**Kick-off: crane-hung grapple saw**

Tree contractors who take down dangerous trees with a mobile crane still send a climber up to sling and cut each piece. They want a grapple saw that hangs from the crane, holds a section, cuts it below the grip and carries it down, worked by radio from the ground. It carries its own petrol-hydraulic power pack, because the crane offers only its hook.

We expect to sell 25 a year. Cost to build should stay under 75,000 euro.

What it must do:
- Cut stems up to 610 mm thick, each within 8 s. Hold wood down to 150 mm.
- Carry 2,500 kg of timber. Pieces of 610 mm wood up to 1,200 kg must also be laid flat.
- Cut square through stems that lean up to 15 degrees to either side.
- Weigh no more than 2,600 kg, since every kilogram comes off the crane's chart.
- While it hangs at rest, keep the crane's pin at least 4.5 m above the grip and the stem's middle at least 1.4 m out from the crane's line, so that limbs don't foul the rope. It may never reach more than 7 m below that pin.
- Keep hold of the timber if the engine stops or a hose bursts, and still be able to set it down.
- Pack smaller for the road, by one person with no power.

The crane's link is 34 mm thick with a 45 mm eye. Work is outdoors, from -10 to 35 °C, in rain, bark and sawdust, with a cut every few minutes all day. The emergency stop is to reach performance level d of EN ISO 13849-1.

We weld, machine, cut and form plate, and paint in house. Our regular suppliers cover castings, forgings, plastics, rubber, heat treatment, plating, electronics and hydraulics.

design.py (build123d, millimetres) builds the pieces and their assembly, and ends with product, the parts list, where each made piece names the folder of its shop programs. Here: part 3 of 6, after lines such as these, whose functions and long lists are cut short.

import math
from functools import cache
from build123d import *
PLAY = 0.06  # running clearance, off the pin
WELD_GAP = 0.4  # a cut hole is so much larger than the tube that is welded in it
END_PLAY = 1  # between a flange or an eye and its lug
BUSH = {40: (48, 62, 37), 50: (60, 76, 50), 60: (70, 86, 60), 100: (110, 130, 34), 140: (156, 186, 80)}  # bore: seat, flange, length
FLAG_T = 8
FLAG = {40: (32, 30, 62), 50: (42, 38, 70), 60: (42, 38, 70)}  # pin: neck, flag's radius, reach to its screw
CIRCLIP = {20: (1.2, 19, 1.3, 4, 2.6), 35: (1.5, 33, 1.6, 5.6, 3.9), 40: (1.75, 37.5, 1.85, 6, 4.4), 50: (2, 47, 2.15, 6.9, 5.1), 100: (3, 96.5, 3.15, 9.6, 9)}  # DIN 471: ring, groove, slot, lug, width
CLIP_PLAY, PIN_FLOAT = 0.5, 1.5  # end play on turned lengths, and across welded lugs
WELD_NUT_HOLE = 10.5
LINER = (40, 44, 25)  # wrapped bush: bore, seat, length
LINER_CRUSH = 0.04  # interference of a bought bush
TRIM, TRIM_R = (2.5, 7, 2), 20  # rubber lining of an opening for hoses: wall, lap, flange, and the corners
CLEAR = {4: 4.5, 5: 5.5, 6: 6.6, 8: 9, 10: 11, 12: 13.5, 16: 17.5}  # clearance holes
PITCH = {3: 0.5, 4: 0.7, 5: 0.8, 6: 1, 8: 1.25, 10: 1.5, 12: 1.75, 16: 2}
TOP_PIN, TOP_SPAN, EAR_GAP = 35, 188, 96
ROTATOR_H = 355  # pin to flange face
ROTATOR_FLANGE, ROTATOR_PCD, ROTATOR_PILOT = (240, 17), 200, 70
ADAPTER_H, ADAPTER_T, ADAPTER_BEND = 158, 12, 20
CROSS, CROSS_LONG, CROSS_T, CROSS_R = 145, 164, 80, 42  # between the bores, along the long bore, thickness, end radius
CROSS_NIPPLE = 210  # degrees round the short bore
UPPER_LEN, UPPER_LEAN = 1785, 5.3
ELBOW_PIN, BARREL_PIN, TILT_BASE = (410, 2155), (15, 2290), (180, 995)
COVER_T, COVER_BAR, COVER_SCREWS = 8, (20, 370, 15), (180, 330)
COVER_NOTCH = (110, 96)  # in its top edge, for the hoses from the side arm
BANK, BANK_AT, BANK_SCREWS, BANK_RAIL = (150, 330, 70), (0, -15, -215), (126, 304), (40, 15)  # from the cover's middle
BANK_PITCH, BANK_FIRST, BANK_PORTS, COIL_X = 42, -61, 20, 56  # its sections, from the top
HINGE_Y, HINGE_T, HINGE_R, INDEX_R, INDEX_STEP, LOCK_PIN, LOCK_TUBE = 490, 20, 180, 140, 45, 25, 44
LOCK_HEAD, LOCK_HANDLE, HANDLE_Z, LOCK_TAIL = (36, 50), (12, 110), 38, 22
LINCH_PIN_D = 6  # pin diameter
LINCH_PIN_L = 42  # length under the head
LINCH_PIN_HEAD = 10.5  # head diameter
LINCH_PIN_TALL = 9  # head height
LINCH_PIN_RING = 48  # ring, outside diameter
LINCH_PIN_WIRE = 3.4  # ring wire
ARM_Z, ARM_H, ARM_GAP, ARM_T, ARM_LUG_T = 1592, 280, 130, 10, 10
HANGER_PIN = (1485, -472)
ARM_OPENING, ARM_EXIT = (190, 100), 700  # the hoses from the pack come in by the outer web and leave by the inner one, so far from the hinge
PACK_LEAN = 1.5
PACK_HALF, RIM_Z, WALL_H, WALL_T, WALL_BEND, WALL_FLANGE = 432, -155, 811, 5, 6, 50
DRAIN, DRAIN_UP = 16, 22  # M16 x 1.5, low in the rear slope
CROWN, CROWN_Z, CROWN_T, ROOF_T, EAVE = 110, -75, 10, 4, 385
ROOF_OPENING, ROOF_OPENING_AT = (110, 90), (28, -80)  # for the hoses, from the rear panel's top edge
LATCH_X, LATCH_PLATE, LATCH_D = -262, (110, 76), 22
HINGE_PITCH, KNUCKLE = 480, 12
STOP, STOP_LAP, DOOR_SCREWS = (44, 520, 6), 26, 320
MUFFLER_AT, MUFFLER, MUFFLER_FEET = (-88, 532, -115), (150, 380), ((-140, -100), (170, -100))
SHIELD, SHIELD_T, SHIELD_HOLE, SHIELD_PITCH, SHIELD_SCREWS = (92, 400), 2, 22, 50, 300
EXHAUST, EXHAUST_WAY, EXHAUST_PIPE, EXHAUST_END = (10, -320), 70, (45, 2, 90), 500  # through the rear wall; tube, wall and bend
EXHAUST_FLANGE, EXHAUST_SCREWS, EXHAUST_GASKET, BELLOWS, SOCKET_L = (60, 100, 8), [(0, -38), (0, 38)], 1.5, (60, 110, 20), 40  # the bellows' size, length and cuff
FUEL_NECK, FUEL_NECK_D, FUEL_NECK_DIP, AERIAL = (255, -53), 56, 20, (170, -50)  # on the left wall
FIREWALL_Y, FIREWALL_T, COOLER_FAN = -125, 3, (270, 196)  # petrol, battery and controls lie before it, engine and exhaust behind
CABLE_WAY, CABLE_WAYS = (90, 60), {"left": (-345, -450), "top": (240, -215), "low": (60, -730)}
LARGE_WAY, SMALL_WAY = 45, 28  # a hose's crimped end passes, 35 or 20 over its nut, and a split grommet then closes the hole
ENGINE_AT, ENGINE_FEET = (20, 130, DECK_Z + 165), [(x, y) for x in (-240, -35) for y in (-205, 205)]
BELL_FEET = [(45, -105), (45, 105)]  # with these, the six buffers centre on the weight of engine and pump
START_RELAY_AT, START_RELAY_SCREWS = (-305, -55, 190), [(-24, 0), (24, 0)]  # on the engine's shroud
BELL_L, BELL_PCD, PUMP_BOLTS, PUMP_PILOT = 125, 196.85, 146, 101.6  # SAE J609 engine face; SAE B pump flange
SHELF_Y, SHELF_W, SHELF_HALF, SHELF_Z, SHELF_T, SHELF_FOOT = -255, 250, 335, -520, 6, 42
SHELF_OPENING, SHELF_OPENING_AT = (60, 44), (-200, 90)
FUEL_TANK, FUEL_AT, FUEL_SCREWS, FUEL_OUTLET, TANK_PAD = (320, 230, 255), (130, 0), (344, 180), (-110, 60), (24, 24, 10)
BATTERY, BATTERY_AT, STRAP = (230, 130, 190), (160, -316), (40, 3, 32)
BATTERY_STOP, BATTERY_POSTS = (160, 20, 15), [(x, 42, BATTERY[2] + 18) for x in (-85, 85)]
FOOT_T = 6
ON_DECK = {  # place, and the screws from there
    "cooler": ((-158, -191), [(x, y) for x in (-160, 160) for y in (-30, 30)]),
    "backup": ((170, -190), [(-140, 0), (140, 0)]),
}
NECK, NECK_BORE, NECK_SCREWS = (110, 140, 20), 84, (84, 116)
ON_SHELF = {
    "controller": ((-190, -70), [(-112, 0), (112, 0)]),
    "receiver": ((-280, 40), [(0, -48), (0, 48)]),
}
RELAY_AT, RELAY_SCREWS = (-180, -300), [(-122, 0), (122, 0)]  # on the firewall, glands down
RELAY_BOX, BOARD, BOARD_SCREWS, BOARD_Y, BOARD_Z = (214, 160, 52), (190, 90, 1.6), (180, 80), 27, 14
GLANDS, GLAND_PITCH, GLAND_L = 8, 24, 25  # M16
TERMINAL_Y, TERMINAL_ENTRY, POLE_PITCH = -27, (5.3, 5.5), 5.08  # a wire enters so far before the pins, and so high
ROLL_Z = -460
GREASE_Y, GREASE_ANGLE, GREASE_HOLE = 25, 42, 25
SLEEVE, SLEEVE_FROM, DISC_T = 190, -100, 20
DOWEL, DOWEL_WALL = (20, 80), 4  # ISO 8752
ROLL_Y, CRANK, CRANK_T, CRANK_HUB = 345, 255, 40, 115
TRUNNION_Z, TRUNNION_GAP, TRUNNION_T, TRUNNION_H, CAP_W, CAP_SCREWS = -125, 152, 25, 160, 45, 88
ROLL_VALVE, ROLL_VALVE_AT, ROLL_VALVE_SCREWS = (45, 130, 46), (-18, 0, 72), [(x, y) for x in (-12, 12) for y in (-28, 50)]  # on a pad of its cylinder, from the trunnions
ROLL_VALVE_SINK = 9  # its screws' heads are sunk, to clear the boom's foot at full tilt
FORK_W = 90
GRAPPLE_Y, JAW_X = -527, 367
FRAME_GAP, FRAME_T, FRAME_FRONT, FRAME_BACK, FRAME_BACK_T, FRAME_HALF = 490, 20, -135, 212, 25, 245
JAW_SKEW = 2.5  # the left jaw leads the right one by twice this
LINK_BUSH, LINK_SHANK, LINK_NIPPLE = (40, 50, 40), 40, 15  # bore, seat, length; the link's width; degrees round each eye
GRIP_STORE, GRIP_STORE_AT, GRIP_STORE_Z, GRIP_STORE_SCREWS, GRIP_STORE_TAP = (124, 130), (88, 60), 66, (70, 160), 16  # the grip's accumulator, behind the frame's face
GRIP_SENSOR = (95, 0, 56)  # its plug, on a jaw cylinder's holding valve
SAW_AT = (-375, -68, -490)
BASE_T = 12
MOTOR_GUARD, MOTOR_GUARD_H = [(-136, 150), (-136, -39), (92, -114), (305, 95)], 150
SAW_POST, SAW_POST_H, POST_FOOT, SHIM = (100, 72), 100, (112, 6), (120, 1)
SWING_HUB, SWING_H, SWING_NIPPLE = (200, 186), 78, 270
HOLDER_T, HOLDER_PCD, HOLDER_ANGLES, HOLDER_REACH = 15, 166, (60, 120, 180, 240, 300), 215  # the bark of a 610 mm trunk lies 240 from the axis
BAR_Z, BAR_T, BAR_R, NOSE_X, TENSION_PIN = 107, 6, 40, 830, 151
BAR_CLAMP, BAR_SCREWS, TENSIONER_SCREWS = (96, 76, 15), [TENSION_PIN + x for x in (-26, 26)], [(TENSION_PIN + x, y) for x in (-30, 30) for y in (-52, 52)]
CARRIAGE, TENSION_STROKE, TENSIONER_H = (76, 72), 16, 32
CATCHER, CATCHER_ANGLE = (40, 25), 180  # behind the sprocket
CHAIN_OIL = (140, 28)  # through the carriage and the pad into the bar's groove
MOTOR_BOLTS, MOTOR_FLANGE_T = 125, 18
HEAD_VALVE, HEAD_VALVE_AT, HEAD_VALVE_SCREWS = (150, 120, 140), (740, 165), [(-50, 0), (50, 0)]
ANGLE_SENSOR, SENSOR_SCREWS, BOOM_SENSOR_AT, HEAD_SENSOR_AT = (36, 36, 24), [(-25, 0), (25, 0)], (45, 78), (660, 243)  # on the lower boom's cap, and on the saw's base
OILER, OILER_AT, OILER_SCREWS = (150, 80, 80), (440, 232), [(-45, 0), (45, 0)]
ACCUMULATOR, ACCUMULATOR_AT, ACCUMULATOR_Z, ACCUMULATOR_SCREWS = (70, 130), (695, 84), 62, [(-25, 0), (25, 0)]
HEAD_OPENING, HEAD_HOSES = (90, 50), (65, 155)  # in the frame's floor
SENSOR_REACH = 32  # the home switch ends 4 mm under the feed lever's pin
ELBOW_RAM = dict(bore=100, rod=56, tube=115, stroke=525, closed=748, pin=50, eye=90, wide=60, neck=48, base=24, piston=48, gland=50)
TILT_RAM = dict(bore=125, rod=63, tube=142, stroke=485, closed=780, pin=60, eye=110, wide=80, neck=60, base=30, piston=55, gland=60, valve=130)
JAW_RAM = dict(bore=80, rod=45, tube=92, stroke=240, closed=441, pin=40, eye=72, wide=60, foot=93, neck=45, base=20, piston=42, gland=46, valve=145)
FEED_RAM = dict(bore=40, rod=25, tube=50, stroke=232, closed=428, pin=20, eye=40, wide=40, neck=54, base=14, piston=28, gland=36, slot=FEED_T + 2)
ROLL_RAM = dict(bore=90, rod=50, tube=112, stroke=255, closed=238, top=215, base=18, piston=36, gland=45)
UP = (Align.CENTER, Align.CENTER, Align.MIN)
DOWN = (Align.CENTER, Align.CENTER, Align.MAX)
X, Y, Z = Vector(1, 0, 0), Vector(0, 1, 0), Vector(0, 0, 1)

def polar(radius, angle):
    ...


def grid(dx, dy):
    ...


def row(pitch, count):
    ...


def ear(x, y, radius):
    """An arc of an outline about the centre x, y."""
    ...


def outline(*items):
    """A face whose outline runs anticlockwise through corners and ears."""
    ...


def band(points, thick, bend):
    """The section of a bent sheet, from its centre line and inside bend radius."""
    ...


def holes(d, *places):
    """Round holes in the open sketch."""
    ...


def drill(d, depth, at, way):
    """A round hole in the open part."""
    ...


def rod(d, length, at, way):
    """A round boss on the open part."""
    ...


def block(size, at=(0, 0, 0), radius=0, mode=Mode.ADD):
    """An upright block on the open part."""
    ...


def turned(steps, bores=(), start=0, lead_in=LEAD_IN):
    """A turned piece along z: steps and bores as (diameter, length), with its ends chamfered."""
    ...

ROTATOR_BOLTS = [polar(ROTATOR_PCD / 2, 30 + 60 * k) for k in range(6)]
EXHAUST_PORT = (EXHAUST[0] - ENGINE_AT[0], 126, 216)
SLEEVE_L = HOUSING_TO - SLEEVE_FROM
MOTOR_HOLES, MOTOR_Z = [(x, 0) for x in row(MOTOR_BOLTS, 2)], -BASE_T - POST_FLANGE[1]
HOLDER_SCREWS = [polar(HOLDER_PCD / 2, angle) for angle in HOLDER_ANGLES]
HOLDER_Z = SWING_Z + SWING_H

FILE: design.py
def make_bar_holder():
    with BuildPart() as piece:
        with BuildSketch():
            add(outline(ear(0, 0, SWING_HUB[0] / 2), (125, -62, 40), (HOLDER_REACH, -62), (HOLDER_REACH, 62), (125, 62, 40)))
            Circle(HOLDER_REACH, mode=Mode.INTERSECT)  # all that swings beside the kerf stays inside this circle
            holes(BUSH[100][1] + 4, (0, 0))
            holes(CLEAR[10], *HOLDER_SCREWS)
            holes(8, *TENSIONER_SCREWS)
            with Locations((TENSION_PIN, 0)):  # the carriage slides in this window
                RectangleRounded(CARRIAGE[0] + TENSION_STROKE + 4, CARRIAGE[1] + 4, 6, mode=Mode.SUBTRACT)
        extrude(amount=HOLDER_T)
    return piece.part


def bar_plate(size, oil_way=False):
    with BuildPart() as piece:
        with BuildSketch():
            with Locations((TENSION_PIN, 0)):
                RectangleRounded(*size[:2], 10)
            holes(CLEAR[12], *[(x, 0) for x in (*BAR_SCREWS, TENSION_PIN)])
            if oil_way:
                holes(6, CHAIN_OIL)
        extrude(amount=size[2])
    return piece.part


def make_bar_pad():
    return bar_plate((*CARRIAGE, BAR_Z - HOLDER_Z - HOLDER_T), True)


def make_bar_clamp():
    return bar_plate(BAR_CLAMP)


def make_chain_catcher():
    """It stops the whip of a broken chain behind the sprocket."""
    return turned([CATCHER], [(CLEAR[10], CATCHER[1])])


# ================================================================ standard parts
HEX = {8: (13, 5.3, 6.8), 10: (16, 6.4, 8.4), 12: (18, 7.5, 10.8), 16: (24, 10, 14.8)}  # across flats, head, nut
SOCKET = {3: (5.5, 2.5), 4: (7, 3), 6: (10, 5), 8: (13, 6), 10: (16, 8), 12: (18, 10), 16: (24, 14)}  # head, key
LOCK_NUT_H = 19.1
BUTTON = {5: (9.5, 2.75, 3), 6: (10.5, 3.3, 4), 8: (14, 4.4, 5)}  # head, height, key


def hexagon(flats, high, z=0, mode=Mode.ADD):
    with BuildSketch(Plane.XY.offset(z), mode=Mode.PRIVATE) as plan:
        RegularPolygon(flats / 2, 6, major_radius=False)
    extrude(plan.sketch, high, mode=mode)


@cache
def make_hex_bolt(d, length):  # ISO 4017
    with BuildPart() as piece:
        Cylinder(d / 2, length, align=DOWN)
        hexagon(*HEX[d][:2])
    return piece.part


@cache
def make_socket_screw(d, length):  # ISO 4762
    with BuildPart() as piece:
        Cylinder(d / 2, length, align=DOWN)
        Cylinder(SOCKET[d][0] / 2, d, align=UP)
        hexagon(SOCKET[d][1], d, 0.45 * d, Mode.SUBTRACT)
    return piece.part


@cache
def make_button_screw(d, length):  # ISO 7380
    head, high, key = BUTTON[d]
    with BuildPart() as piece:
        with BuildSketch(Plane.XZ):
            add(outline((0, -length), (d / 2, -length), (d / 2, 0), (head / 2, 0), (head / 2, 0.2 * high), (0.35 * head, high, 0.5 * high), (0, high)))
        revolve(axis=Axis.Z)
        hexagon(key, high, 0.4 * high, Mode.SUBTRACT)
    return piece.part


@cache
def make_lock_nut():  # ISO 7040, M16
    with BuildPart() as piece:
        hexagon(HEX[16][0], HEX[16][2])
        Cylinder(11.3, LOCK_NUT_H, align=UP)
        chamfer(piece.edges().group_by(Axis.Z)[-1], 1.7)
        drill(16, LOCK_NUT_H, (0, 0, 0), Z)
    return piece.part


def make_dowel():  # ISO 8752; it springs into drilled holes that are a little out of line
    d, length = DOWEL
    with BuildPart() as piece:
        add(turned([DOWEL], [(d - 2 * DOWEL_WALL, length)], lead_in=1.5))
        block((2.4, d, length), (0, -d / 2, 0), mode=Mode.SUBTRACT)
    return piece.part


def make_lock_handle():  # ISO 2338
    return turned([LOCK_HANDLE])


def make_linch_pin_pin():
    with BuildPart() as pin:
        with Locations((0, 0, LINCH_PIN_TALL / 2)):
            Cylinder(LINCH_PIN_HEAD / 2, LINCH_PIN_TALL)
        fillet(pin.edges().filter_by(GeomType.CIRCLE).sort_by(Axis.Z)[-1], 0.25 * LINCH_PIN_HEAD)
        with Locations((0, 0, -LINCH_PIN_L / 2)):
            Cylinder(LINCH_PIN_D / 2, LINCH_PIN_L)
        chamfer(pin.edges().filter_by(GeomType.CIRCLE).sort_by(Axis.Z)[0], 0.6 * LINCH_PIN_D, 0.25 * LINCH_PIN_D)  # the tapered tip
        with Locations(Location((0, 0, LINCH_PIN_TALL / 2), (0, 90, 0))):
            Cylinder(LINCH_PIN_WIRE / 2 + 0.15, LINCH_PIN_HEAD + 1, mode=Mode.SUBTRACT)  # the ring's ends turn in this hole
    return pin.part


def make_linch_pin_ring():
    r = (LINCH_PIN_RING - LINCH_PIN_WIRE) / 2
    out = (LINCH_PIN_HEAD + LINCH_PIN_WIRE) / 2
    down = math.sqrt(r * r - out * out)  # from the hole to the ring's middle
    lean = math.asin((LINCH_PIN_D + LINCH_PIN_WIRE + 0.1) / 2 / (down + r))  # closed, the ring rests on the pin's side
    with BuildPart() as ring:
        with BuildLine(Plane.XZ) as path:  # the two ends are bent straight into the head
            Line((0.5, 0), (out, 0))
            ThreePointArc((out, 0), (0, -down - r), (-out, 0))
            Line((-out, 0), (-0.5, 0))
            fillet([v for v in path.vertices() if abs(v.X) > 1], 1.5 * LINCH_PIN_WIRE)
        with BuildSketch(Plane((0.5, 0, 0), z_dir=(1, 0, 0))):
            Circle(LINCH_PIN_WIRE / 2)
        sweep(path=path.wires()[0])
    return Pos(0, 0, LINCH_PIN_TALL / 2) * Rot(math.degrees(lean), 0, 0) * ring.part


def make_shim():  # DIN 988
    return turned([SHIM], [(SAW_POST[0] + 0.1, SHIM[1])], lead_in=0.1)


def make_weld_nut():  # DIN 929, M8
    with BuildPart() as piece:
        hexagon(14, 6.5)
        Cylinder(WELD_NUT_HOLE / 2 - 0.05, 0.9, align=DOWN)
        Hole(4)
    return piece.part


def make_washer():
    return turned([(34, 3)], [(8.4, 3)], lead_in=0.3)


@cache
def make_circlip(d):  # DIN 471
    thick, groove, _, lug, wide = CIRCLIP[d]
    inner = groove / 2
    with BuildPart() as piece:
        with BuildSketch():
            with Locations((0, 0.2 * wide)):
                Circle(inner + 0.8 * wide)
            Rectangle(3 * lug, inner + lug, align=(Align.CENTER, Align.MAX))
            Circle(inner + lug, mode=Mode.INTERSECT)
            Circle(inner, mode=Mode.SUBTRACT)
            Rectangle(lug, inner + 2 * lug, align=(Align.CENTER, Align.MAX), mode=Mode.SUBTRACT)
            holes(0.4 * lug, (-lug, -inner - 0.35 * lug), (lug, -inner - 0.35 * lug))
        extrude(amount=thick)
    return piece.part


def make_grease_nipple():  # DIN 71412 A
    with BuildPart() as piece:
        with BuildSketch(Plane.XZ):
            Polygon((1.25, -5.5), (2.4, -5.5), (3, -4.9), (3, 3), (2.45, 4.4), (2.45, 5.8), (3.25, 6.8), (3.25, 7.9), (1.6, 10.5), (0, 10.5), (0, 3), (1.25, 3), align=None)
        revolve(axis=Axis.Z)
        hexagon(7, 3)
        drill(2.5, 3, (0, 0, 0), Z)
    return piece.part


def make_liner():
    return turned([(LINER[1] + LINER_CRUSH, LINER[2])], [(LINER[0], LINER[2])], -LINER[2] / 2, 0.5)


def make_link_bush():
    bore, seat, length = LINK_BUSH
    with BuildPart() as piece:
        add(turned([(seat + LINER_CRUSH, length)], [(bore + LINER_CRUSH, length / 2 - 3), (bore + 2, 6), (bore + LINER_CRUSH, length / 2 - 3)], -length / 2, 0.8))
        drill(4, seat, (0, 0, 0), X)  # from the nipple to its grease groove
    return piece.part


def make_crank_liner():
    """Sold oversize; it takes its size from its H7 seat."""
    bore, seat, _ = LINER
    with BuildPart() as piece:
        Cylinder(seat / 2, CRANK_T, align=UP)
        chamfer(piece.edges().filter_by(GeomType.CIRCLE), 1, math.tan(math.radians(20)), reference=piece.faces().filter_by(GeomType.CYLINDER)[0])
        Hole(bore / 2)
        chamfer(piece.edges().filter_by(GeomType.CIRCLE).sort_by(SortBy.RADIUS)[:2], 0.4)
        block((0.1 + 0.008 * seat, seat, CRANK_T), (0, -seat / 2, 0), mode=Mode.SUBTRACT)  # its joint
    return piece.part


def make_drain_plug():  # DIN 908
    with BuildPart() as piece:
        Cylinder(DRAIN / 2, 12, align=DOWN)
        Cylinder(10.5, 3, align=UP)
        hexagon(8, 7.5, -4.5, Mode.SUBTRACT)
    return piece.part


def make_drain_ring():  # DIN 7603
    return turned([(20, 1.5)], [(DRAIN + 0.2, 1.5)], lead_in=0.1)


def make_grease_plug():
    """It keeps the rain out of the roll housing's hole for the grease gun."""
    return turned([(GREASE_HOLE + 0.4, 12), (GREASE_HOLE + 6, 2)], start=-12, lead_in=0.5)


def trim(opening, plate):
    """Its flange lies on z = 0."""
    (x, y), (wall, lap, flange) = opening, TRIM
    with BuildPart() as piece:
        block((x + 2 * lap, y + 2 * lap, flange), radius=TRIM_R + lap)
        block((x, y, plate), (0, 0, -plate), TRIM_R)
        block((x - 2 * wall, y - 2 * wall, plate + flange), (0, 0, -plate), TRIM_R - wall, Mode.SUBTRACT)
    return piece.part


def grommet(hole, bore):
    """Split, so that it closes round a hose that is already through the firewall, which lies under z = 0."""
    _, lap, flange = TRIM
    high = FIREWALL_T + 2 * flange
    with BuildPart() as piece:
        add(turned([(hole + lap, flange), (hole, FIREWALL_T), (hole + lap, flange)], [(bore, high)], flange - high, lead_in=0.4))
        block((0.4, hole, high), (0, -hole / 2, flange - high), mode=Mode.SUBTRACT)
    return piece.part


def make_large_grommet():
    return grommet(LARGE_WAY, 26)


def make_small_grommet():
    return grommet(SMALL_WAY, 13)


def make_roof_trim():
    return trim(ROOF_OPENING, ROOF_T)


def make_arm_trim():
    return trim(ARM_OPENING, ARM_T)


def make_boom_trim():
    """It lines the cover's notch, whose mouth is y = 0."""
    with BuildPart() as piece:
        add(trim((COVER_NOTCH[0], 2 * COVER_NOTCH[1]), COVER_T))
        split(bisect_by=Plane.XZ, keep=Keep.BOTTOM)
    return piece.part


def make_frame_trim():
    return trim(HEAD_OPENING, FRAME_T)


def make_firewall_trim():
    return trim(CABLE_WAY, FIREWALL_T)


def make_shelf_trim():
    return trim(SHELF_OPENING, SHELF_T)


def make_engine_mount():
    with BuildPart() as piece:
        Cylinder(25, 30, align=UP)
        Cylinder(5, 10, align=DOWN)
        drill(10, 12, (0, 0, 30), -Z)
    return piece.part


def make_rest_buffer():
    with BuildPart() as piece:
        Cylinder(37.5, 50, align=UP)
        fillet(piece.edges().group_by(Axis.Z)[-1], 12)
        Cylinder(5, 10, align=DOWN)
    return piece.part


# ================================================================ bought units: rotator and cylinders
ROTOR = [(0, -112), (55, -112), (55, -160), (84, -160), (84, -215), (55, -215), (55, -263)]


def make_rotator_housing():
    with BuildPart() as piece:
        with BuildSketch(Plane.XZ):
            room = [(r and r + 0.05, z + (0.3 if z > -200 else -0.3)) for r, z in ROTOR[:-1]]
            add(outline((55.05, -262), (82, -262), (98, -238), (108, -235, 4), (108, -220), (102, -220), (102, -153), (111, -153), (111, -126, 8), (95, -124), (93, -82, 20), (0, -66), *room))
        revolve(axis=Axis.Z)
        with Locations((0, 0, -220)):
            with PolarLocations(103, 12):
                Box(10, 30, 67, align=UP)
        for x in (EAR_GAP / 2, 10 - TOP_SPAN / 2):
            extrude(Plane.YZ.offset(x) * outline((-50, -108), (50, -108), ear(0, 0, 44)), (TOP_SPAN - EAR_GAP) / 2 - 10)
        for side in (-1, 1):
            rod(62, (TOP_SPAN - EAR_GAP) / 2, X * (side * EAR_GAP / 2), X * side)
        drill(TOP_PIN, TOP_SPAN, X * (-TOP_SPAN / 2), X)
    return piece.part


def make_rotator_shaft():
    wide, thick = ROTATOR_FLANGE
    with BuildPart() as piece:
        with BuildSketch(Plane.XZ):
            Polygon(*ROTOR, (66, -263), (66, thick - ROTATOR_H), (wide / 2, thick - ROTATOR_H), (wide / 2, -ROTATOR_H), (ROTATOR_PILOT / 2, -ROTATOR_H), (ROTATOR_PILOT / 2, -ROTATOR_H - 8), (0, -ROTATOR_H - 8), align=None)
        revolve(axis=Axis.Z)
        for x, y in ROTATOR_BOLTS:
            drill(CLEAR[16], thick, (x, y, -ROTATOR_H), Z)
        for angle in range(0, 360, 60):  # plugged side ports
            rod(26, 78, (0, 0, -298), polar(1, angle))
    return piece.part


def ram_end(ram, x, way, wide):
    """A fork if the cylinder has a slot; if not, an eye with a hardened bush and its grease nipple."""
    fork, half = "slot" in ram, 0.375 * ram["eye"]
    rod(ram["eye"], wide - 2 * (not fork), (x, (not fork) - wide / 2, 0), Y)
    with Locations((x + way * (ram["neck"] + 1) / 2, 0, 0)):
        Box(ram["neck"] + 1, ram["wide"] - 2 * (not fork), 2 * half)
    if fork:
        with Locations((x, 0, 0)):
            Box(2 * ram["neck"] - 8, ram["slot"], 2 * ram["eye"], mode=Mode.SUBTRACT)
    else:
        rod(ram["pin"] + 10, wide, (x, -wide / 2, 0), Y)  # the bush
        seat = Vector(x + way * (ram["neck"] - 10), 0, half)
        rod(8, 3, seat, Z)  # the nipple, and its way to the bush's groove
        rod(6.5, 10.5, seat, Z)
        drill(3, (X * x - seat).length - 6, seat + (X * x - seat).normalized() * 6, X * x - seat)
    drill(ram["pin"], wide, (x, -wide / 2, 0), Y)


def ram_tube(ram, start, way):
    """The tube from x = start, with its counterbalance valve and feed pipe on the side called way."""
    room = ram["stroke"] + ram["piston"]
    length, radius = ram["base"] + room + ram["gland"], ram["tube"] / 2
    rod(ram["tube"], length, X * start, X)
    valve = ram.get("valve", 75)
    with Locations(Plane(origin=X * (start + valve) + way * (radius - 8), x_dir=X, z_dir=way)):
        Box(100, 0.5 * ram["tube"], 28, align=UP)
    rod(12, length - valve - 45 - ram["gland"], X * (start + valve + 35) + way * (radius + 7.5), X)
    rod(24, 20, X * (start + length - ram["gland"] - 10) + way * (radius - 5), way)
    drill(ram["bore"], room, X * (start + ram["base"]), X)
    drill(ram["rod"] + PLAY, ram["gland"], X * (start + length), -X)


def ram_barrel(ram, way=Y):
    """The rear pin lies along y at the origin, and the rod points to +x."""
    with BuildPart() as piece:
        ram_end(ram, 0, 1, ram.get("foot", ram["wide"]))
        ram_tube(ram, ram["neck"], way)
    return piece.part


def ram_rod(ram):
    """Drawn closed."""
    tail = ram["neck"] + ram["base"]
    with BuildPart() as piece:
        ram_end(ram, ram["closed"], -1, ram["wide"])
        rod(ram["bore"] - PLAY, ram["piston"], X * tail, X)
        rod(ram["rod"], ram["closed"] - ram["neck"] + 2 - tail, X * tail, X)
    return piece.part


SENSOR_PLUG = Vector(ELBOW_RAM["neck"] + 10, ELBOW_RAM["tube"] / 2 + 18, 0)


def make_elbow_barrel():
    with BuildPart() as piece:
        add(ram_barrel(ELBOW_RAM))
        rod(16, 20, SENSOR_PLUG, -Y)  # of its stroke sensor
        rod(18, 7, (590, 4 - ELBOW_RAM["tube"] / 2, 0), -Y)  # bleed plug
    return piece.part


def make_elbow_rod():
    return ram_rod(ELBOW_RAM)


def make_tilt_barrel():
    return ram_barrel(TILT_RAM, Z)


def make_tilt_rod():
    return ram_rod(TILT_RAM)


def make_jaw_barrel():
    with BuildPart() as piece:
        add(ram_barrel(JAW_RAM, Z))
        rod(16, 50, GRIP_SENSOR, X)
    return piece.part


def make_jaw_rod():
    return ram_rod(JAW_RAM)


def make_feed_barrel():
    return ram_barrel(FEED_RAM)


def make_feed_rod():
    return ram_rod(FEED_RAM)

def make_roll_barrel():
    ram = ROLL_RAM
    front = ram["base"] + ram["stroke"] + ram["piston"] + ram["gland"] - ram["top"]
    with BuildPart() as piece:
        Box(90, TRUNNION_GAP - 2 * END_PLAY, ram["tube"] + 6)
        rod(40 - PLAY, TRUNNION_GAP + 2 * TRUNNION_T, Y * (-TRUNNION_GAP / 2 - TRUNNION_T), Y)
        rod(ram["tube"] + 12, 54, X * front, -X)
        ram_tube(ram, -ram["top"], Z)
        fillet(piece.edges().group_by(Axis.X)[0], 12)
        block((*ROLL_VALVE[:2], 14), (*ROLL_VALVE_AT[:2], ROLL_VALVE_AT[2] - 14))  # the relief valve's pad; steel pipes join its two ports to the chambers
        rod(12, 80, (-110, 18, ram["tube"] / 2 + 7.5), X)
        for x, y in ROLL_VALVE_SCREWS:
            drill(8, 18, Vector(ROLL_VALVE_AT) + (x, y), -Z)
    return piece.part


def make_roll_rod():
    ram = ROLL_RAM
    tail, pin = ram["base"] - ram["top"], ram["closed"]
    with BuildPart() as piece:
        extrude(Plane.XZ * outline((pin - 95, -40), (pin + 40, -40, 30), (pin + 40, 40, 30), (pin - 95, 40)), FORK_W / 2, both=True)
        with Locations((pin, 0, 0)):
            Box(156, CRANK_T + 2 * END_PLAY, 100, mode=Mode.SUBTRACT)
        drill(40, FORK_W, (pin, -FORK_W / 2, 0), Y)
        rod(ram["bore"] - PLAY, ram["piston"], X * tail, X)
        rod(ram["rod"], pin - 90 - tail, X * tail, X)
    return piece.part


def make_roll_valve():
    """Its ports lie in the face z = 0, each with an O-ring."""
    high, _, thick = ROLL_VALVE
    with BuildPart() as piece:
        block(ROLL_VALVE, radius=4)
        rod(22, 65, (-high / 2, -50, 28), -X)  # its spring housing and adjusting cap
        rod(30, 30, (-high / 2 - 65, -50, 28), -X)
        for x, y in ROLL_VALVE_SCREWS:
            drill(CLEAR[8], thick, (x, y, 0), Z)
            drill(15, ROLL_VALVE_SINK, (x, y, thick), -Z)
    return piece.part


def make_valve_bank():
    """All its ports, plugs, coils and screws are on the face toward the cover."""
    with BuildPart() as piece:
        block(BANK, radius=5)
        for k in range(5):
            for x in (-COIL_X, COIL_X):
                rod(34, 45, (x, BANK_FIRST + k * BANK_PITCH, BANK[2]), Z)  # proportional coils
        for x, y in grid(*BANK_SCREWS):
            drill(CLEAR[10], BANK[2], (x, y, 0), Z)
    return piece.part


# ================================================================ bought units: saw
SPROCKET_Z, SPROCKET_H, MOTOR_SHAFT = BAR_Z + BAR_T / 2 - 8, 16, 25


def make_saw_motor():
    with BuildPart() as piece:
        with BuildSketch(Plane.XY.offset(MOTOR_Z)):
            add(outline(ear(-MOTOR_BOLTS / 2, 0, 13), ear(0, 0, 52), ear(MOTOR_BOLTS / 2, 0, 13)))
            holes(CLEAR[10], *MOTOR_HOLES)
        extrude(amount=-MOTOR_FLANGE_T)
        rod(SAW_POST[1] - 0.1, SAW_POST_H - 4 - MOTOR_Z, Z * MOTOR_Z, Z)
        rod(100, 56, Z * MOTOR_Z, -Z)
        rod(92, 85, (0, 0, -64), (0, *polar(1, -50)))  # the barrel leans 40 degrees
        drill(35, 130, Z * (SAW_POST_H - 4), -Z)
    return piece.part


def make_saw_motor_shaft():
    top = SPROCKET_Z + SPROCKET_H - 0.5
    with BuildPart() as piece:
        rod(35 - PLAY, SPROCKET_Z + 33.5, Z * SPROCKET_Z, -Z)
        rod(MOTOR_SHAFT - 0.02, top - SPROCKET_Z, Z * SPROCKET_Z, Z)
        block((7, 7.96, top - SPROCKET_Z), (MOTOR_SHAFT / 2 - 0.5, 0, SPROCKET_Z))  # key
        drill(8, 20, Z * top, -Z)
    return piece.part


def make_sprocket():
    with BuildPart() as piece:
        with BuildSketch():
            Circle(BAR_R)
            holes(MOTOR_SHAFT, (0, 0))
            Rectangle(MOTOR_SHAFT / 2 + 3.3, 8, align=(Align.MIN, Align.CENTER), mode=Mode.SUBTRACT)
        extrude(amount=SPROCKET_H)
        with Locations((0, 0, SPROCKET_H / 2)):
            with PolarLocations(BAR_R, 12):  # pockets for the drive links
                Box(16, 12, 2.2, mode=Mode.SUBTRACT)
    return piece.part


def make_saw_bar():
    with BuildPart() as piece:
        with BuildSketch():
            add(outline((75, 0.3 - BAR_R, 10), ear(NOSE_X, 0, BAR_R - 0.3), (75, BAR_R - 0.3, 10)))
            with Locations(*[(x, 0) for x in BAR_SCREWS]):
                SlotOverall(20, CLEAR[12], mode=Mode.SUBTRACT)
            holes(10.2, (TENSION_PIN, 0))
            holes(5, CHAIN_OIL)
        extrude(amount=BAR_T)
        with BuildSketch(Plane.XY.offset(BAR_T / 2)):
            with Locations((NOSE_X, 0)):
                Circle(BAR_R + 1)
            holes(30, (NOSE_X, 0))
        extrude(amount=1.1, both=True, mode=Mode.SUBTRACT)
        for x, y in [polar(9, 60 * k) for k in range(6)]:  # the nose's rivets
            rod(5, 0.5, (NOSE_X + x, y, BAR_T), Z)
    return piece.part


def make_nose_wheel():
    return turned([(2 * BAR_R, 2)], [(30 + PLAY, 2)], -1, 0.2)


def make_saw_chain():
    with BuildPart() as piece:
        with BuildSketch():
            with Locations((NOSE_X / 2, 0)):
                SlotCenterToCenter(NOSE_X, 2 * BAR_R + 14)
                with GridLocations(41, 2 * BAR_R + 18, 20, 2):  # a cutter at every second drive link
                    Rectangle(16, 6)
                SlotCenterToCenter(NOSE_X, 2 * BAR_R, mode=Mode.SUBTRACT)
        extrude(amount=3.5, both=True)
    return piece.part


SLIDE_FOOT = (CARRIAGE[0], CARRIAGE[1] + 8, 18)


def make_tensioner():
    """The guide under the bar holder. Oil pushes its carriage outward all the time, and the clamped bar with it."""
    room = (SLIDE_FOOT[0] + TENSION_STROKE, SLIDE_FOOT[1] + PLAY, SLIDE_FOOT[2] + PLAY)
    with BuildPart() as piece:
        block((room[0] + 14, 88, TENSIONER_H), (TENSION_PIN, 0, -TENSIONER_H), 6)
        block((CARRIAGE[0] + 8, 120, 8), (TENSION_PIN, 0, -8), 6)
        block(room, (TENSION_PIN, 0, -SLIDE_FOOT[2] - 8 - PLAY / 2), mode=Mode.SUBTRACT)
        block((room[0] + 2, CARRIAGE[1] + 2, 8), (TENSION_PIN, 0, -8), mode=Mode.SUBTRACT)
        for x, y in TENSIONER_SCREWS:
            drill(CLEAR[8], 8, (x, y, 0), -Z)
    return piece.part


def make_carriage():
    with BuildPart() as piece:
        block(SLIDE_FOOT, (TENSION_PIN, 0, -SLIDE_FOOT[2] - 8))
        block((*CARRIAGE, HOLDER_T + 8), (TENSION_PIN, 0, -8), 6)
        rod(10, BAR_Z + BAR_T - HOLDER_Z - 0.5, X * TENSION_PIN, Z)  # it locates the bar
        drill(5, HOLDER_T, (*CHAIN_OIL, HOLDER_T), -Z)
        for x in BAR_SCREWS:
            drill(12, 24, (x, 0, HOLDER_T), -Z)
    return piece.part


def make_accumulator():
    d, length = ACCUMULATOR
    with BuildPart() as piece:
        rod(d, length, (-length / 2, 0, ACCUMULATOR_Z), X)
        fillet(piece.edges().filter_by(GeomType.CIRCLE), 8)
        with BuildSketch(Plane.YZ.offset(length / 2)):  # the gas valve's nut and cap
            with Locations((0, ACCUMULATOR_Z)):
                RegularPolygon(23, 6, major_radius=False)
        extrude(amount=18)
        rod(24, 42, (length / 2, 0, ACCUMULATOR_Z), X)
        block((76, 28, ACCUMULATOR_Z - d / 4), radius=4)
        for x, y in ACCUMULATOR_SCREWS:
            drill(10, 18, (x, y, 0), Z)
    return piece.part


def make_grip_accumulator():
    """It lies along y over its foot, with the oil port at +y and the gas valve at -y."""
    d, length = GRIP_STORE
    with BuildPart() as piece:
        rod(d, length, (0, -length / 2, GRIP_STORE_Z), Y)
        fillet(piece.edges().filter_by(GeomType.CIRCLE), 45)
        rod(36, length + 30, (0, -length / 2 - 15, GRIP_STORE_Z), Y)
        rod(20, 25, (0, -length / 2 - 15, GRIP_STORE_Z), -Y)
        foot(grid(*GRIP_STORE_SCREWS), 8)
        block((70, 36, 24))
    return piece.part


def make_head_valve():
    wide, deep, high = HEAD_VALVE
    with BuildPart() as piece:
        block((wide, deep - 30, high), radius=4)
        for x in row(48, 3):
            rod(36, 40, (x, 0, high), Z)  # coils
        rod(28, 32, (wide / 2, -28, 45), X)  # coupling for the hand pump
        rod(20, 16, (wide / 2, -28, 95), X)  # shut-off valve at the inlet, and its lever
        block((6, 16, 60), (wide / 2 + 17, -28, 85))
        for x, y in HEAD_VALVE_SCREWS:
            drill(10, 18, (x, y, 0), Z)
    return piece.part


def make_oiler():
    with BuildPart() as piece:
        block(OILER, radius=12)
        rod(34, 14, (-50, 20, OILER[2]), Z)
        for x, y in OILER_SCREWS:
            drill(10, 18, (x, y, 0), Z)
    return piece.part


def make_angle_sensor():
    with BuildPart() as piece:
        foot(SENSOR_SCREWS, 6, 9)
        block(ANGLE_SENSOR, radius=4)
    return piece.part


def make_home_sensor():
    with BuildPart() as piece:
        rod(18, 68, Z * -SENSOR_REACH, Z)
        hexagon(24, 4)
    return piece.part


def foot(screws, d, margin=11):
    """The mounting plate of a unit."""
    size = [2 * max(abs(p[k]) for p in screws) + 2 * margin for k in (0, 1)]
    block((*size, FOOT_T), radius=5)
    for x, y in screws:
        drill(CLEAR[d], FOOT_T, (x, y, 0), Z)


BELL_SCREWS = [polar(BELL_PCD / 2, 45 + 90 * k) for k in range(4)]
ENGINE_SHAFT, PUMP_SHAFT, COUPLING_AT, COUPLING_L = 28.6, 22.2, 20, 94


def exhaust_flange(thick, screw):
    with BuildPart() as piece:
        with BuildSketch():
            SlotOverall(EXHAUST_FLANGE[1], EXHAUST_FLANGE[0], rotation=90)
            holes(EXHAUST_PIPE[0] - 2 * EXHAUST_PIPE[1], (0, 0))
            holes(screw, *EXHAUST_SCREWS)
        extrude(amount=thick)
    return piece.part


def make_exhaust_gasket():
    return exhaust_flange(EXHAUST_GASKET, CLEAR[8])


def make_bellows():
    (d, length, cuff), (pipe, wall, _) = BELLOWS, EXHAUST_PIPE
    with BuildPart() as piece:
        add(exhaust_flange(EXHAUST_FLANGE[2], CLEAR[8]))
        Cylinder(pipe / 2 + wall, length, align=UP)
        with Locations(*[(0, 0, length / 2 + z) for z in row(7, 10)]):
            Cylinder(d / 2, 4)
        Hole(pipe / 2 - wall)
        drill(pipe + WELD_GAP, cuff, Z * length, -Z)
    return piece.part


def make_exhaust_clamp():
    inside = EXHAUST_PIPE[0] + 2 * EXHAUST_PIPE[1]
    with BuildPart() as piece:
        Cylinder(inside / 2 + 1.5, 20, align=UP)
        for x in (-12, 12):  # trunnions, and the screw across them
            rod(12, 20, (x, inside / 2 + 4, 0), Z)
        rod(6, 50, (-25, inside / 2 + 5.5, 10), X)
        Hole(inside / 2)
    return piece.part


def make_start_relay():
    with BuildPart() as piece:
        foot(START_RELAY_SCREWS, 6, 9)
        block((32, 44, 48), radius=4)
    return piece.part


def make_engine():
    with BuildPart() as piece:
        extrude(Plane.YZ * outline((-125, -120, 30), (125, -120, 30), (125, 120, 50), (-125, 120, 50)), -270)
        block((250, 450, 15), (-137, 0, -135), 15)
        for angle in (45, 135):  # finned cylinders and their rocker covers
            way = Vector(0, *polar(1, angle))
            rod(105, 250, X * -135, way)
            with Locations(Plane(origin=X * -135, x_dir=X, z_dir=way)):
                with Locations(*[(0, 0, z) for z in range(150, 235, 14)]):
                    Box(140, 135, 5)
                with Locations((0, 0, 240)):
                    Box(125, 115, 38, align=UP)
        extrude(Plane.YZ.offset(-270) * outline((-170, -125, 60), (170, -125, 60), (190, 190, 110), (-190, 190, 110)), -70)  # fan shroud
        rod(210, 10, X * -340, -X)
        block((100, 110, 190), (-170, 0, 115), 15)  # carburettor
        rod(150, 330, (-170, -165, 370), Y)  # air cleaner
        rod(75, 150, (-270, -150, -40), X)  # starter
        rod(76, 85, (-135, 120, -50), Y)  # oil filter
        rod(46, 300, (-45, -150, 170), Y)  # exhaust manifold
        for y in (-140, 140):
            rod(40, 60, (-45, y, 170), -X)
        rod(40, EXHAUST_PORT[0] + 45, (-45, EXHAUST_PORT[1], 170), X)
        rod(44, 70, EXHAUST_PORT, -Z)
        add(Pos(EXHAUST_PORT) * Pos(0, 0, -12) * exhaust_flange(12, 8))
        drill(38, 55, EXHAUST_PORT, -Z)
        for x, y in START_RELAY_SCREWS:
            drill(6, 12, Vector(START_RELAY_AT) + (x, y), -Z)
        rod(146, 4, (0, 0, 0), X)
        rod(40, COUPLING_AT, (0, 0, 0), X)
        rod(ENGINE_SHAFT - 0.02, COUPLING_AT + 45, (0, 0, 0), X)
        block((40, 6.3, 6), (COUPLING_AT + 25, 0, ENGINE_SHAFT / 2 - 3))  # key
        for x, y in ENGINE_FEET:
            drill(CLEAR[10], 15, (x, y, -135), Z)
        for y, z in BELL_SCREWS:
            drill(10, 22, (0, y, z), -X)
    return piece.part


def make_bell_housing():
    with BuildPart() as piece:
        add(turned([(226, 14), (172, BELL_L - 14)], [(146.1, 6), (126, BELL_L - 26), (PUMP_PILOT, 20)]))
        for x, y in BELL_SCREWS:
            drill(CLEAR[10], 14, (x, y, 0), Z)
        for x in row(PUMP_BOLTS, 2):
            drill(12, 22, (x, 0, BELL_L), -Z)
        block((110, 55, 30), (0, -97.5, 30))  # foot
        block((260, 15, 50), (0, -127.5, 20))
        for z, x in BELL_FEET:
            drill(CLEAR[10], 15, (x, -135, z), Y)
    return piece.part


def make_coupling():
    with BuildPart() as piece:
        add(turned([(66, 34), (80, 26), (66, COUPLING_L - 60)], [(ENGINE_SHAFT, 52), (PUMP_SHAFT, COUPLING_L - 52)]))
        block((6.35, 8, 52), (0, ENGINE_SHAFT / 2 - 0.7, 0), mode=Mode.SUBTRACT)
        block((6.35, 8, COUPLING_L - 52), (0, PUMP_SHAFT / 2 - 0.7, 52), mode=Mode.SUBTRACT)
    return piece.part


def make_main_pump():
    gap = BELL_L - COUPLING_AT - COUPLING_L
    with BuildPart() as piece:
        with BuildSketch():
            Ellipse(PUMP_BOLTS / 2 + 15, 62)
            holes(CLEAR[12], *[(x, 0) for x in row(PUMP_BOLTS, 2)])
        extrude(amount=14)
        block((118, 140, 190), (0, 0, 14), 30)
        block((70, 50, 90), (0, 90, 100), 4)  # its regulator
        rod(PUMP_PILOT - 0.05, 9, (0, 0, 0), -Z)
        rod(34, gap - 0.5, (0, 0, 0), -Z)
        rod(PUMP_SHAFT - 0.02, 46, (0, 0, 0), -Z)
        block((6.3, 6, 30), (0, PUMP_SHAFT / 2, -45))  # key
    return piece.part


def make_cooler():
    """Its fan draws outside air through the slotted door, and blows it through the firewall."""
    fan, height = COOLER_FAN
    with BuildPart() as piece:
        foot(ON_DECK["cooler"][1], 8)
        block((300, 64, 380), (0, -13, FOOT_T), 6)
        with Locations(*[(x, -45, height) for x in row(20, 14)]):
            Box(10, 12, 300, mode=Mode.SUBTRACT)
        rod(fan + 20, 43, (0, 19, height), Y)  # fan shroud
        drill(fan, 30, (0, 62, height), -Y)
        rod(90, 41, (0, 19, height), Y)
    return piece.part


def make_backup_pump():
    with BuildPart() as piece:
        foot(ON_DECK["backup"][1], 8, 14)
        block((200, 28, 20), (0, 0, FOOT_T))
        rod(114, 175, (-128, 0, 70), X)
        block((80, 84, 84), (87, 0, 26), 8)
        rod(44, 60, (-100, 0, 145), X)  # contactor
    return piece.part


def make_manifold():
    with BuildPart() as piece:
        foot(grid(*NECK_SCREWS), 8)
        block((150, 90, 84), (0, 0, FOOT_T), 3)
        rod(40, 60, (45, -20, 90), Z)  # dump valve
        rod(22, 45, (45, 28, 90), Z)  # pressure sensor
        rod(30, 10, (-75, -25, 60), -X)  # a check valve under each pump's port
        rod(22, 10, (-17, -45, 60), -Y)
        Cylinder(13, 180, align=DOWN)  # the relief and dump valves' tube, which ends under the oil
    return piece.part


def tank_unit(head, tube):
    """A unit that stands on a neck and reaches into the oil."""
    with BuildPart() as piece:
        foot(grid(*NECK_SCREWS), 8)
        Cylinder(head[0] / 2, head[1], align=UP)
        fillet(piece.edges().group_by(Axis.Z)[-1], 8)
        Cylinder(tube[0] / 2, tube[1], align=DOWN)
    return piece.part


def make_suction_strainer():
    return tank_unit((100, 42), (70, 190))


def make_return_filter():
    return tank_unit((108, 90), (80, 160))


def make_filler():
    return tank_unit((76, 90), (50, 130))


def make_battery():
    with BuildPart() as piece:
        block(BATTERY, radius=6)
        for post in BATTERY_POSTS:
            rod(18, 18, post, -Z)
            drill(6, 12, post, -Z)
    return piece.part


def make_battery_lug():
    with BuildPart() as piece:
        block((40, 18, 3), (-11, 0, 0), 4)
        rod(14, 25, (-22, 0, 0), Z)
        drill(CLEAR[6], 3, (0, 0, 0), Z)
    return piece.part


def make_post_fuse():
    with BuildPart() as piece:
        block((96, 22, 3), (37, 0, 0), 4)
        for x in (35, 68):
            block((20, 20, 30), (x, 0, 3), 2)
        drill(CLEAR[6], 3, (0, 0, 0), Z)
    return piece.part


def make_fuel_tank():
    """It has no opening under the petrol: the engine's pump draws through a dip tube."""
    long, wide, high = FUEL_TANK
    with BuildPart() as piece:
        block(FUEL_TANK, radius=30)
        fillet(piece.edges().group_by(Axis.Z)[-1], 20)
        block((FUEL_SCREWS[0] + 22, FUEL_SCREWS[1] + 22, FOOT_T), (0, 0, TANK_PAD[2]), 5)
        rod(38, 30, (-long / 2 - 25, 0, high - 40), X)  # spigots for filler and vent
        rod(8, 22, (-120, 0, high + 20), -Z)
        block((long - 8, wide - 8, high - 18), (0, 0, 4), 26, Mode.SUBTRACT)
        rod(32, 10, (*FUEL_OUTLET, high), Z)
        drill(16, 14, (*FUEL_OUTLET, high + 10), -Z)
        rod(8, high - 20, (*FUEL_OUTLET, 10), Z)
        for x, y in grid(*FUEL_SCREWS):
            drill(CLEAR[6], FOOT_T, (x, y, TANK_PAD[2]), Z)
    return piece.part


def make_fuel_neck():
    """Its flange lies on the wall's back; the cap is outside, the vent's spigot inside."""
    way = Vector(0, *polar(1, 270 - FUEL_NECK_DIP))
    with BuildPart() as piece:
        rod(FUEL_NECK_D + 18, 3, Z * -WALL_T, -Z)
        rod(FUEL_NECK_D, WALL_T + 4, Z * -WALL_T, Z)
        rod(FUEL_NECK_D - 2, 16, (0, 0, 0), Z)
        block((44, 10, 8), (0, 0, 16), 4)
        rod(38, 40, Z * -8, way)
        rod(8, 25, (-24, 18, -WALL_T), -Z)
    return piece.part


def make_fuel_valve():
    with BuildPart() as piece:
        Cylinder(8, 12, align=DOWN)
        block((40, 40, 38), radius=4)
        rod(32, 32, Z * 38, Z)
    return piece.part


def make_aerial():
    with BuildPart() as piece:
        Cylinder(30, 26, align=UP)
        fillet(piece.edges().group_by(Axis.Z)[-1], 12)
        Cylinder(11, 16, align=DOWN)
    return piece.part


def make_controller():
    with BuildPart() as piece:
        foot(ON_SHELF["controller"][1], 6, 9)
        block((200, 105, 45), radius=8)
        block((110, 35, 22), (0, 0, 45), 6)  # keyed plug
    return piece.part


def make_receiver():
    with BuildPart() as piece:
        foot(ON_SHELF["receiver"][1], 6, 9)
        block((85, 78, 48), radius=8)
        rod(12, 12, (-28, 24, 48), Z)  # aerial socket
    return piece.part


LID_SCREWS = grid(RELAY_BOX[0] - 12, RELAY_BOX[1] - 12)
BOARD_POSTS = [(x, BOARD_Y + y) for x, y in grid(*BOARD_SCREWS)]
GLAND_Z = BOARD_Z + BOARD[2] + TERMINAL_ENTRY[1]


def make_relay_box():
    wide, deep, high = RELAY_BOX
    with BuildPart() as piece:
        foot(RELAY_SCREWS, 8)
        block(RELAY_BOX, radius=6)
        block((wide - 6, deep - 6, high), (0, 0, FOOT_T), 3, Mode.SUBTRACT)
        for x, y in LID_SCREWS:
            rod(11, high, (x, y, 0), Z)
            drill(4, 12, (x, y, high), -Z)
        for x, y in BOARD_POSTS:
            rod(7, BOARD_Z, (x, y, 0), Z)
            drill(3, 8, (x, y, BOARD_Z), -Z)
        for y in row(BOARD_SCREWS[1], 2):  # the middle pair takes the push on the terminals
            rod(7, BOARD_Z, (0, BOARD_Y + y, 0), Z)
        with BuildSketch(Plane.XZ.offset(deep / 2)):
            with Locations(*[(x, GLAND_Z) for x in row(GLAND_PITCH, GLANDS)]):
                RegularPolygon(19 / 2, 6, major_radius=False, rotation=30)
        extrude(amount=GLAND_L)
        for x in row(GLAND_PITCH, GLANDS):
            drill(10, GLAND_L + 3, (x, 3 - deep / 2, GLAND_Z), -Y)
    return piece.part


def make_relay_box_lid():
    with BuildPart() as piece:
        block((*RELAY_BOX[:2], 4), radius=6)
        for x, y in LID_SCREWS:
            drill(CLEAR[4], 4, (x, y, 0), Z)
    return piece.part


def make_stop_button():
    """Its collar seats on the panel at z = 0, in a 22.3 mm hole."""
    with BuildPart() as piece:
        Cylinder(29.5 / 2, 20, align=UP)
        Cylinder(11, 47, align=DOWN)
        rod(40, 19, Z * 20, Z)
        fillet(piece.edges().group_by(Axis.Z)[-1], 9)
    return piece.part


def make_master_switch():
    """Its body seats on the panel's back; its neck and key pass through a 22.3 mm hole."""
    with BuildPart() as piece:
        block((60, 60, 45), (0, 0, -WALL_T - 45), 8)
        rod(22, WALL_T + 16, Z * -WALL_T, Z)
        block((20, 8, 24), (0, 0, 16), 3)
    return piece.part


def make_panel_nut():
    with BuildPart() as piece:
        hexagon(27, 6)
        Hole(11)
    return piece.part


def make_muffler():
    d, length = MUFFLER
    wall_y = PACK_HALF - MUFFLER_AT[1]
    inlet = Vector(EXHAUST[0] - MUFFLER_AT[0], 0, EXHAUST[1] - MUFFLER_AT[2])
    mouth = inlet + Y * (EXHAUST_END - SOCKET_L - MUFFLER_AT[1])
    with BuildPart() as piece:
        rod(d, length, X * (-length / 2), X)
        fillet(piece.edges().filter_by(GeomType.CIRCLE), 10)
        rod(42, 45, (length / 2, 10, 20), X)  # tail pipe
        rod(44, -inlet.Z + 22, X * inlet.X, -Z)
        rod(40, 28, inlet, -Y)
        rod(EXHAUST_PIPE[0] + 2 * EXHAUST_PIPE[1], SOCKET_L + 6, mouth, Y)  # slit socket for the exhaust pipe
        drill(EXHAUST_PIPE[0], SOCKET_L + 2, mouth, Y)
        block((2, SOCKET_L, 60), tuple(mouth + (0, SOCKET_L / 2 - 10, -30)), mode=Mode.SUBTRACT)
        for x, z in MUFFLER_FEET:
            extrude(Plane.YZ.offset(x - 20) * outline((wall_y, z - 18), (wall_y + FOOT_T, z - 18), (wall_y + FOOT_T, -66), (-20, -66), (-20, -58), (wall_y, -58)), 40)
            drill(CLEAR[8], FOOT_T, (x, wall_y, z), Y)
        for x in row(SHIELD_SCREWS, 2):
            rod(16, SHIELD[0] - SHIELD_T / 2, X * x, Z)
            drill(6, 12, (x, 0, SHIELD[0] - SHIELD_T / 2), -Z)
        drill(d - 12, length - 12, X * (6 - length / 2), X)
        drill(38, 60, (length / 2 + 45, 10, 20), -X)
        drill(38, 19 - inlet.Z, X * inlet.X, -Z)
        drill(34, -mouth.Y, mouth, Y)
    return piece.part


def hinge_leaf(side):
    with BuildPart() as piece:
        block((22, 30, 3), (side * (11 + KNUCKLE / 2 + 0.5), 0, 0), 3)
    return piece.part


def make_wall_leaf():
    with BuildPart() as piece:
        add(hinge_leaf(1))
        rod(6, 70, (0, -35, KNUCKLE / 2), Y)
        for side in (-1, 1):
            rod(KNUCKLE - 0.5, 27.7, (0, side * 7.3, KNUCKLE / 2), Y * side)
            block((12, 7.7, 3), (6, side * 11.15, 0))
    return piece.part


def make_door_leaf():
    with BuildPart() as piece:
        add(hinge_leaf(-1))
        rod(KNUCKLE - 0.5, 14, (0, -7, KNUCKLE / 2), Y)
        block((12, 14, 3), (-6, 0, 0))
        drill(6.1, 14, (0, -7, KNUCKLE / 2), Y)
    return piece.part


CAM_Z, TONGUE_Z = -WALL_T - STOP[2], -14.3


def make_latch_body():
    with BuildPart() as piece:
        block((*LATCH_PLATE, 5), radius=5)
        Cylinder(LATCH_D / 2, 14, align=DOWN)
        Hole(6.05)
    return piece.part


def make_latch_spindle():
    with BuildPart() as piece:
        rod(12, 5 - TONGUE_Z, Z * 5, -Z)
        block((6, 6, 5), mode=Mode.SUBTRACT)
        block((7.9, 7.9, 2.8), (0, 0, TONGUE_Z - 2.8))
        drill(6, 12, Z * (TONGUE_Z - 2.8), Z)
    return piece.part


def make_latch_tongue():
    with BuildPart() as piece:
        extrude(Plane.XZ * band([(12, TONGUE_Z - 1.5), (-25, TONGUE_Z - 1.5), (-35, CAM_Z - 1.5), (-88, CAM_Z - 1.5)], 3, 2), 10, both=True)
        block((8, 8, 3), (0, 0, TONGUE_Z - 3), mode=Mode.SUBTRACT)
    return piece.part


# ================================================================ placing
def aim(at, z, x=None):
    """A place whose z axis points along z."""
    return Plane(origin=at, x_dir=x, z_dir=z).location


def side(x, y=0, z=0):
    """For a plate drawn backward and up, with its underside at x."""
    return aim((x, y, z), X, Y)


def front(y, x=0, z=0):
    """For a plate drawn across and up, with its underside at y and its thickness forward."""
    return aim((x, y, z), -Y, X)


def across(a, b):
    """For a plate that spans between two side plates, from the point a to b; its thickness lies to the left of that way."""
    way = Vector(0, b[0] - a[0], b[1] - a[1])
    return aim((0, *a), X.cross(way), X)


def pair(pin, half, way=1):
    """Two places on a pin that lies along x, facing outward (1) or inward (-1)."""
    return [aim((s * half, *pin), X * (s * way), Y) for s in (-1, 1)]


def ends(place, length):
    """The two ends of a hub, facing outward."""
    return [place * aim(Z * (s * length / 2), Z * s, X) for s in (-1, 1)]


def at(place, *point):
    return (place * Pos(*point)).position


def ram(base, tip, pin):
    """A cylinder's barrel from base toward tip, with its pin along the way called pin."""
    return aim(base, (tip - base).cross(pin), tip - base)


def clip(place, d, span, play=PIN_FLOAT):
    """The circlip of the headed pin at that place."""
    return place * Pos(0, 0, -span - play - CIRCLIP[d][2] + 0.05)


def keeper(place, d):
    """The screw of the flagged pin at that place."""
    return place * Pos(FLAG[d][2], 0, FLAG_T)


def nipple(place, d):
    """The grease nipple of the hub at that place."""
    return place * aim(X * (d / 2), X)


def of(piece, first, last):
    """The names of a run of copies."""
    return [f"{piece}-{k}" for k in range(first, last + 1)]


def named(*items):
    """Copies by name: a bare piece stands for its first copy."""
    return [name if name[-1].isdigit() and "-" in name else f"{name}-1" for item in items for name in ([item] if isinstance(item, str) else item)]


def joined(how, base, *items):
    return [[*named(base), name, how] for name in named(*items)]


def weld(base, *items):
    return joined("weld", base, *items)


def put(way, travel, *items):
    return {"put": [item for item in items if item[0] == "@"] or named(*items), "from": tuple(way), "travel": travel}


def guide(path, *items):
    return {"put": [item for item in items if item[0] == "@"] or named(*items), "path": [tuple(move) for move in path]}


def group(name, first, *steps):
    return {"group": name, "steps": [{"put": [first] if first[0] == "@" else named(first)}, *steps]}


def axis(place, way=Z):
    """A direction of that place, in the product's frame."""
    return at(place, way) - place.position


def fit(places, travel, names):
    """Pieces that each go in along the axis of their own place."""
    return [put(axis(place), travel, name) for place, name in zip(places, names)]


def hinge(name, on, moves, place, way, span=None, **more):
    return {"name": name, "type": "hinge", "on": on, "moves": moves, "at": tuple(place), "axis": tuple(way), **({"range": span} if span else {}), **more}


def lead(d, *legs, finish="black rubber", widest=None):
    """A hose or cable through corners, each bent as wide as its neighbours allow; a leg is a body, its place and points in that place."""
    corners = [(body, at(place, *point)) for body, place, *points in legs for point in points]
    spans = [b - a for (_, a), (_, b) in zip(corners, corners[1:])]
    ways = [span.normalized() for span in spans]
    turns = [0, *[math.tan(math.radians(a.get_angle(b)) / 2) for a, b in zip(ways, ways[1:])], 0]
    room = [0.98 * span.length / (a + b + 1e-6) for span, a, b in zip(spans, turns, turns[1:])]
    through = [(*corners[0], ways[0])]
    for k, (body, corner) in enumerate(corners[1:-1], 1):
        cut = turns[k] * min(room[k - 1], room[k], widest or 5 * d)
        through += [(body, corner - ways[k - 1] * cut, ways[k - 1]), (body, corner + ways[k] * cut, ways[k])][cut < 0.01:]
    through.append((*corners[-1], ways[-1]))
    return {"d": d, "finish": finish, "through": [[body, tuple(point), tuple(way)] for body, point, way in through]}


def thread(d, start, way, length, male=False, pitch=None):
    return {"male": male, "d": d, "pitch": pitch or PITCH[d], "from": tuple(Vector(start)), "to": tuple(Vector(start) + way * length)}


def unit(name, material, kg, finish=None, threads=()):
    """A bought piece."""
    return {"bought": name, "material": material, "grams": round(1000 * kg, 1), **({"finish": finish} if finish else {}), **({"threads": list(threads)} if threads else {})}


if __name__ == "__main__":
    drop = ROTATOR_H + ADAPTER_H + CROSS + UPPER_LEN * math.cos(math.radians(UPPER_LEAN)) + ELBOW_PIN[1] - ROLL_Z - SAW_AT[2] + BASE_T + MOTOR_GUARD_H
    top = Pos(0, 0, drop)  # the crane's pin, when the saw's guard just touches the ground
    adapter = top * Pos(0, 0, -ROTATOR_H - ADAPTER_H)
    upper = adapter * Pos(0, 0, -CROSS) * Rot(-UPPER_LEAN, 0, 0) * Pos(0, 0, -UPPER_LEN)
    lower = Pos(upper.position - Vector(0, *ELBOW_PIN))
    arm = lower * Pos(0, HINGE_Y, ARM_Z)
    hanger = arm * Pos(0, HANGER_PIN[0], HANGER_PIN[1] - CROSS)
    pack = hanger * Rot(0, PACK_LEAN, 0)
    roll = lower * Pos(0, 0, ROLL_Z)
    head = roll * Pos(0, GRAPPLE_Y, 0)
    jaws = [head * Pos(-JAW_X, 0, 0) * Rot(0, 0, 180), head * Pos(JAW_X, 0, 0) * Rot(180, 0, 0)]
    claws = [jaws[0] * Rot(0, 0, JAW_SKEW), jaws[1] * Rot(0, 0, -JAW_SKEW)]
    saw = head * Pos(*SAW_AT)

    links = [adapter * side(-CROSS_T / 2), hanger * Rot(180, 0, 0) * side(-CROSS_T / 2)]
    link_bores = [p for link in links for p in ends(link * aim(Z * (CROSS_T / 2), X), CROSS_LONG) + ends(link * Pos(0, -CROSS, CROSS_T / 2), CROSS_T)]
    link_nipples = [p for link in links for p in (link * Pos(0, 0, CROSS_T), nipple(link * Pos(0, -CROSS, CROSS_T / 2) * Rot(0, 0, CROSS_NIPPLE), 2 * CROSS_R))]
    elbow_hub, tilt_hub = upper * aim((0, 0, 0), X, -Z), lower * aim((0, 0, 0), X, (0, -3, -1))
    arm_hub = arm * Pos(0, 0, ARM_H / 2)
    jaw_hubs = [jaw * Rot(0, 0, 135) for jaw in jaws]
    sleeve = roll * front(SLEEVE_FROM + SLEEVE_L / 2) * Rot(0, 0, GREASE_ANGLE)
    spindle = roll * aim((0, 0, 0), Y, X)

    top_pin = top * aim(X * (TOP_SPAN / 2), X)
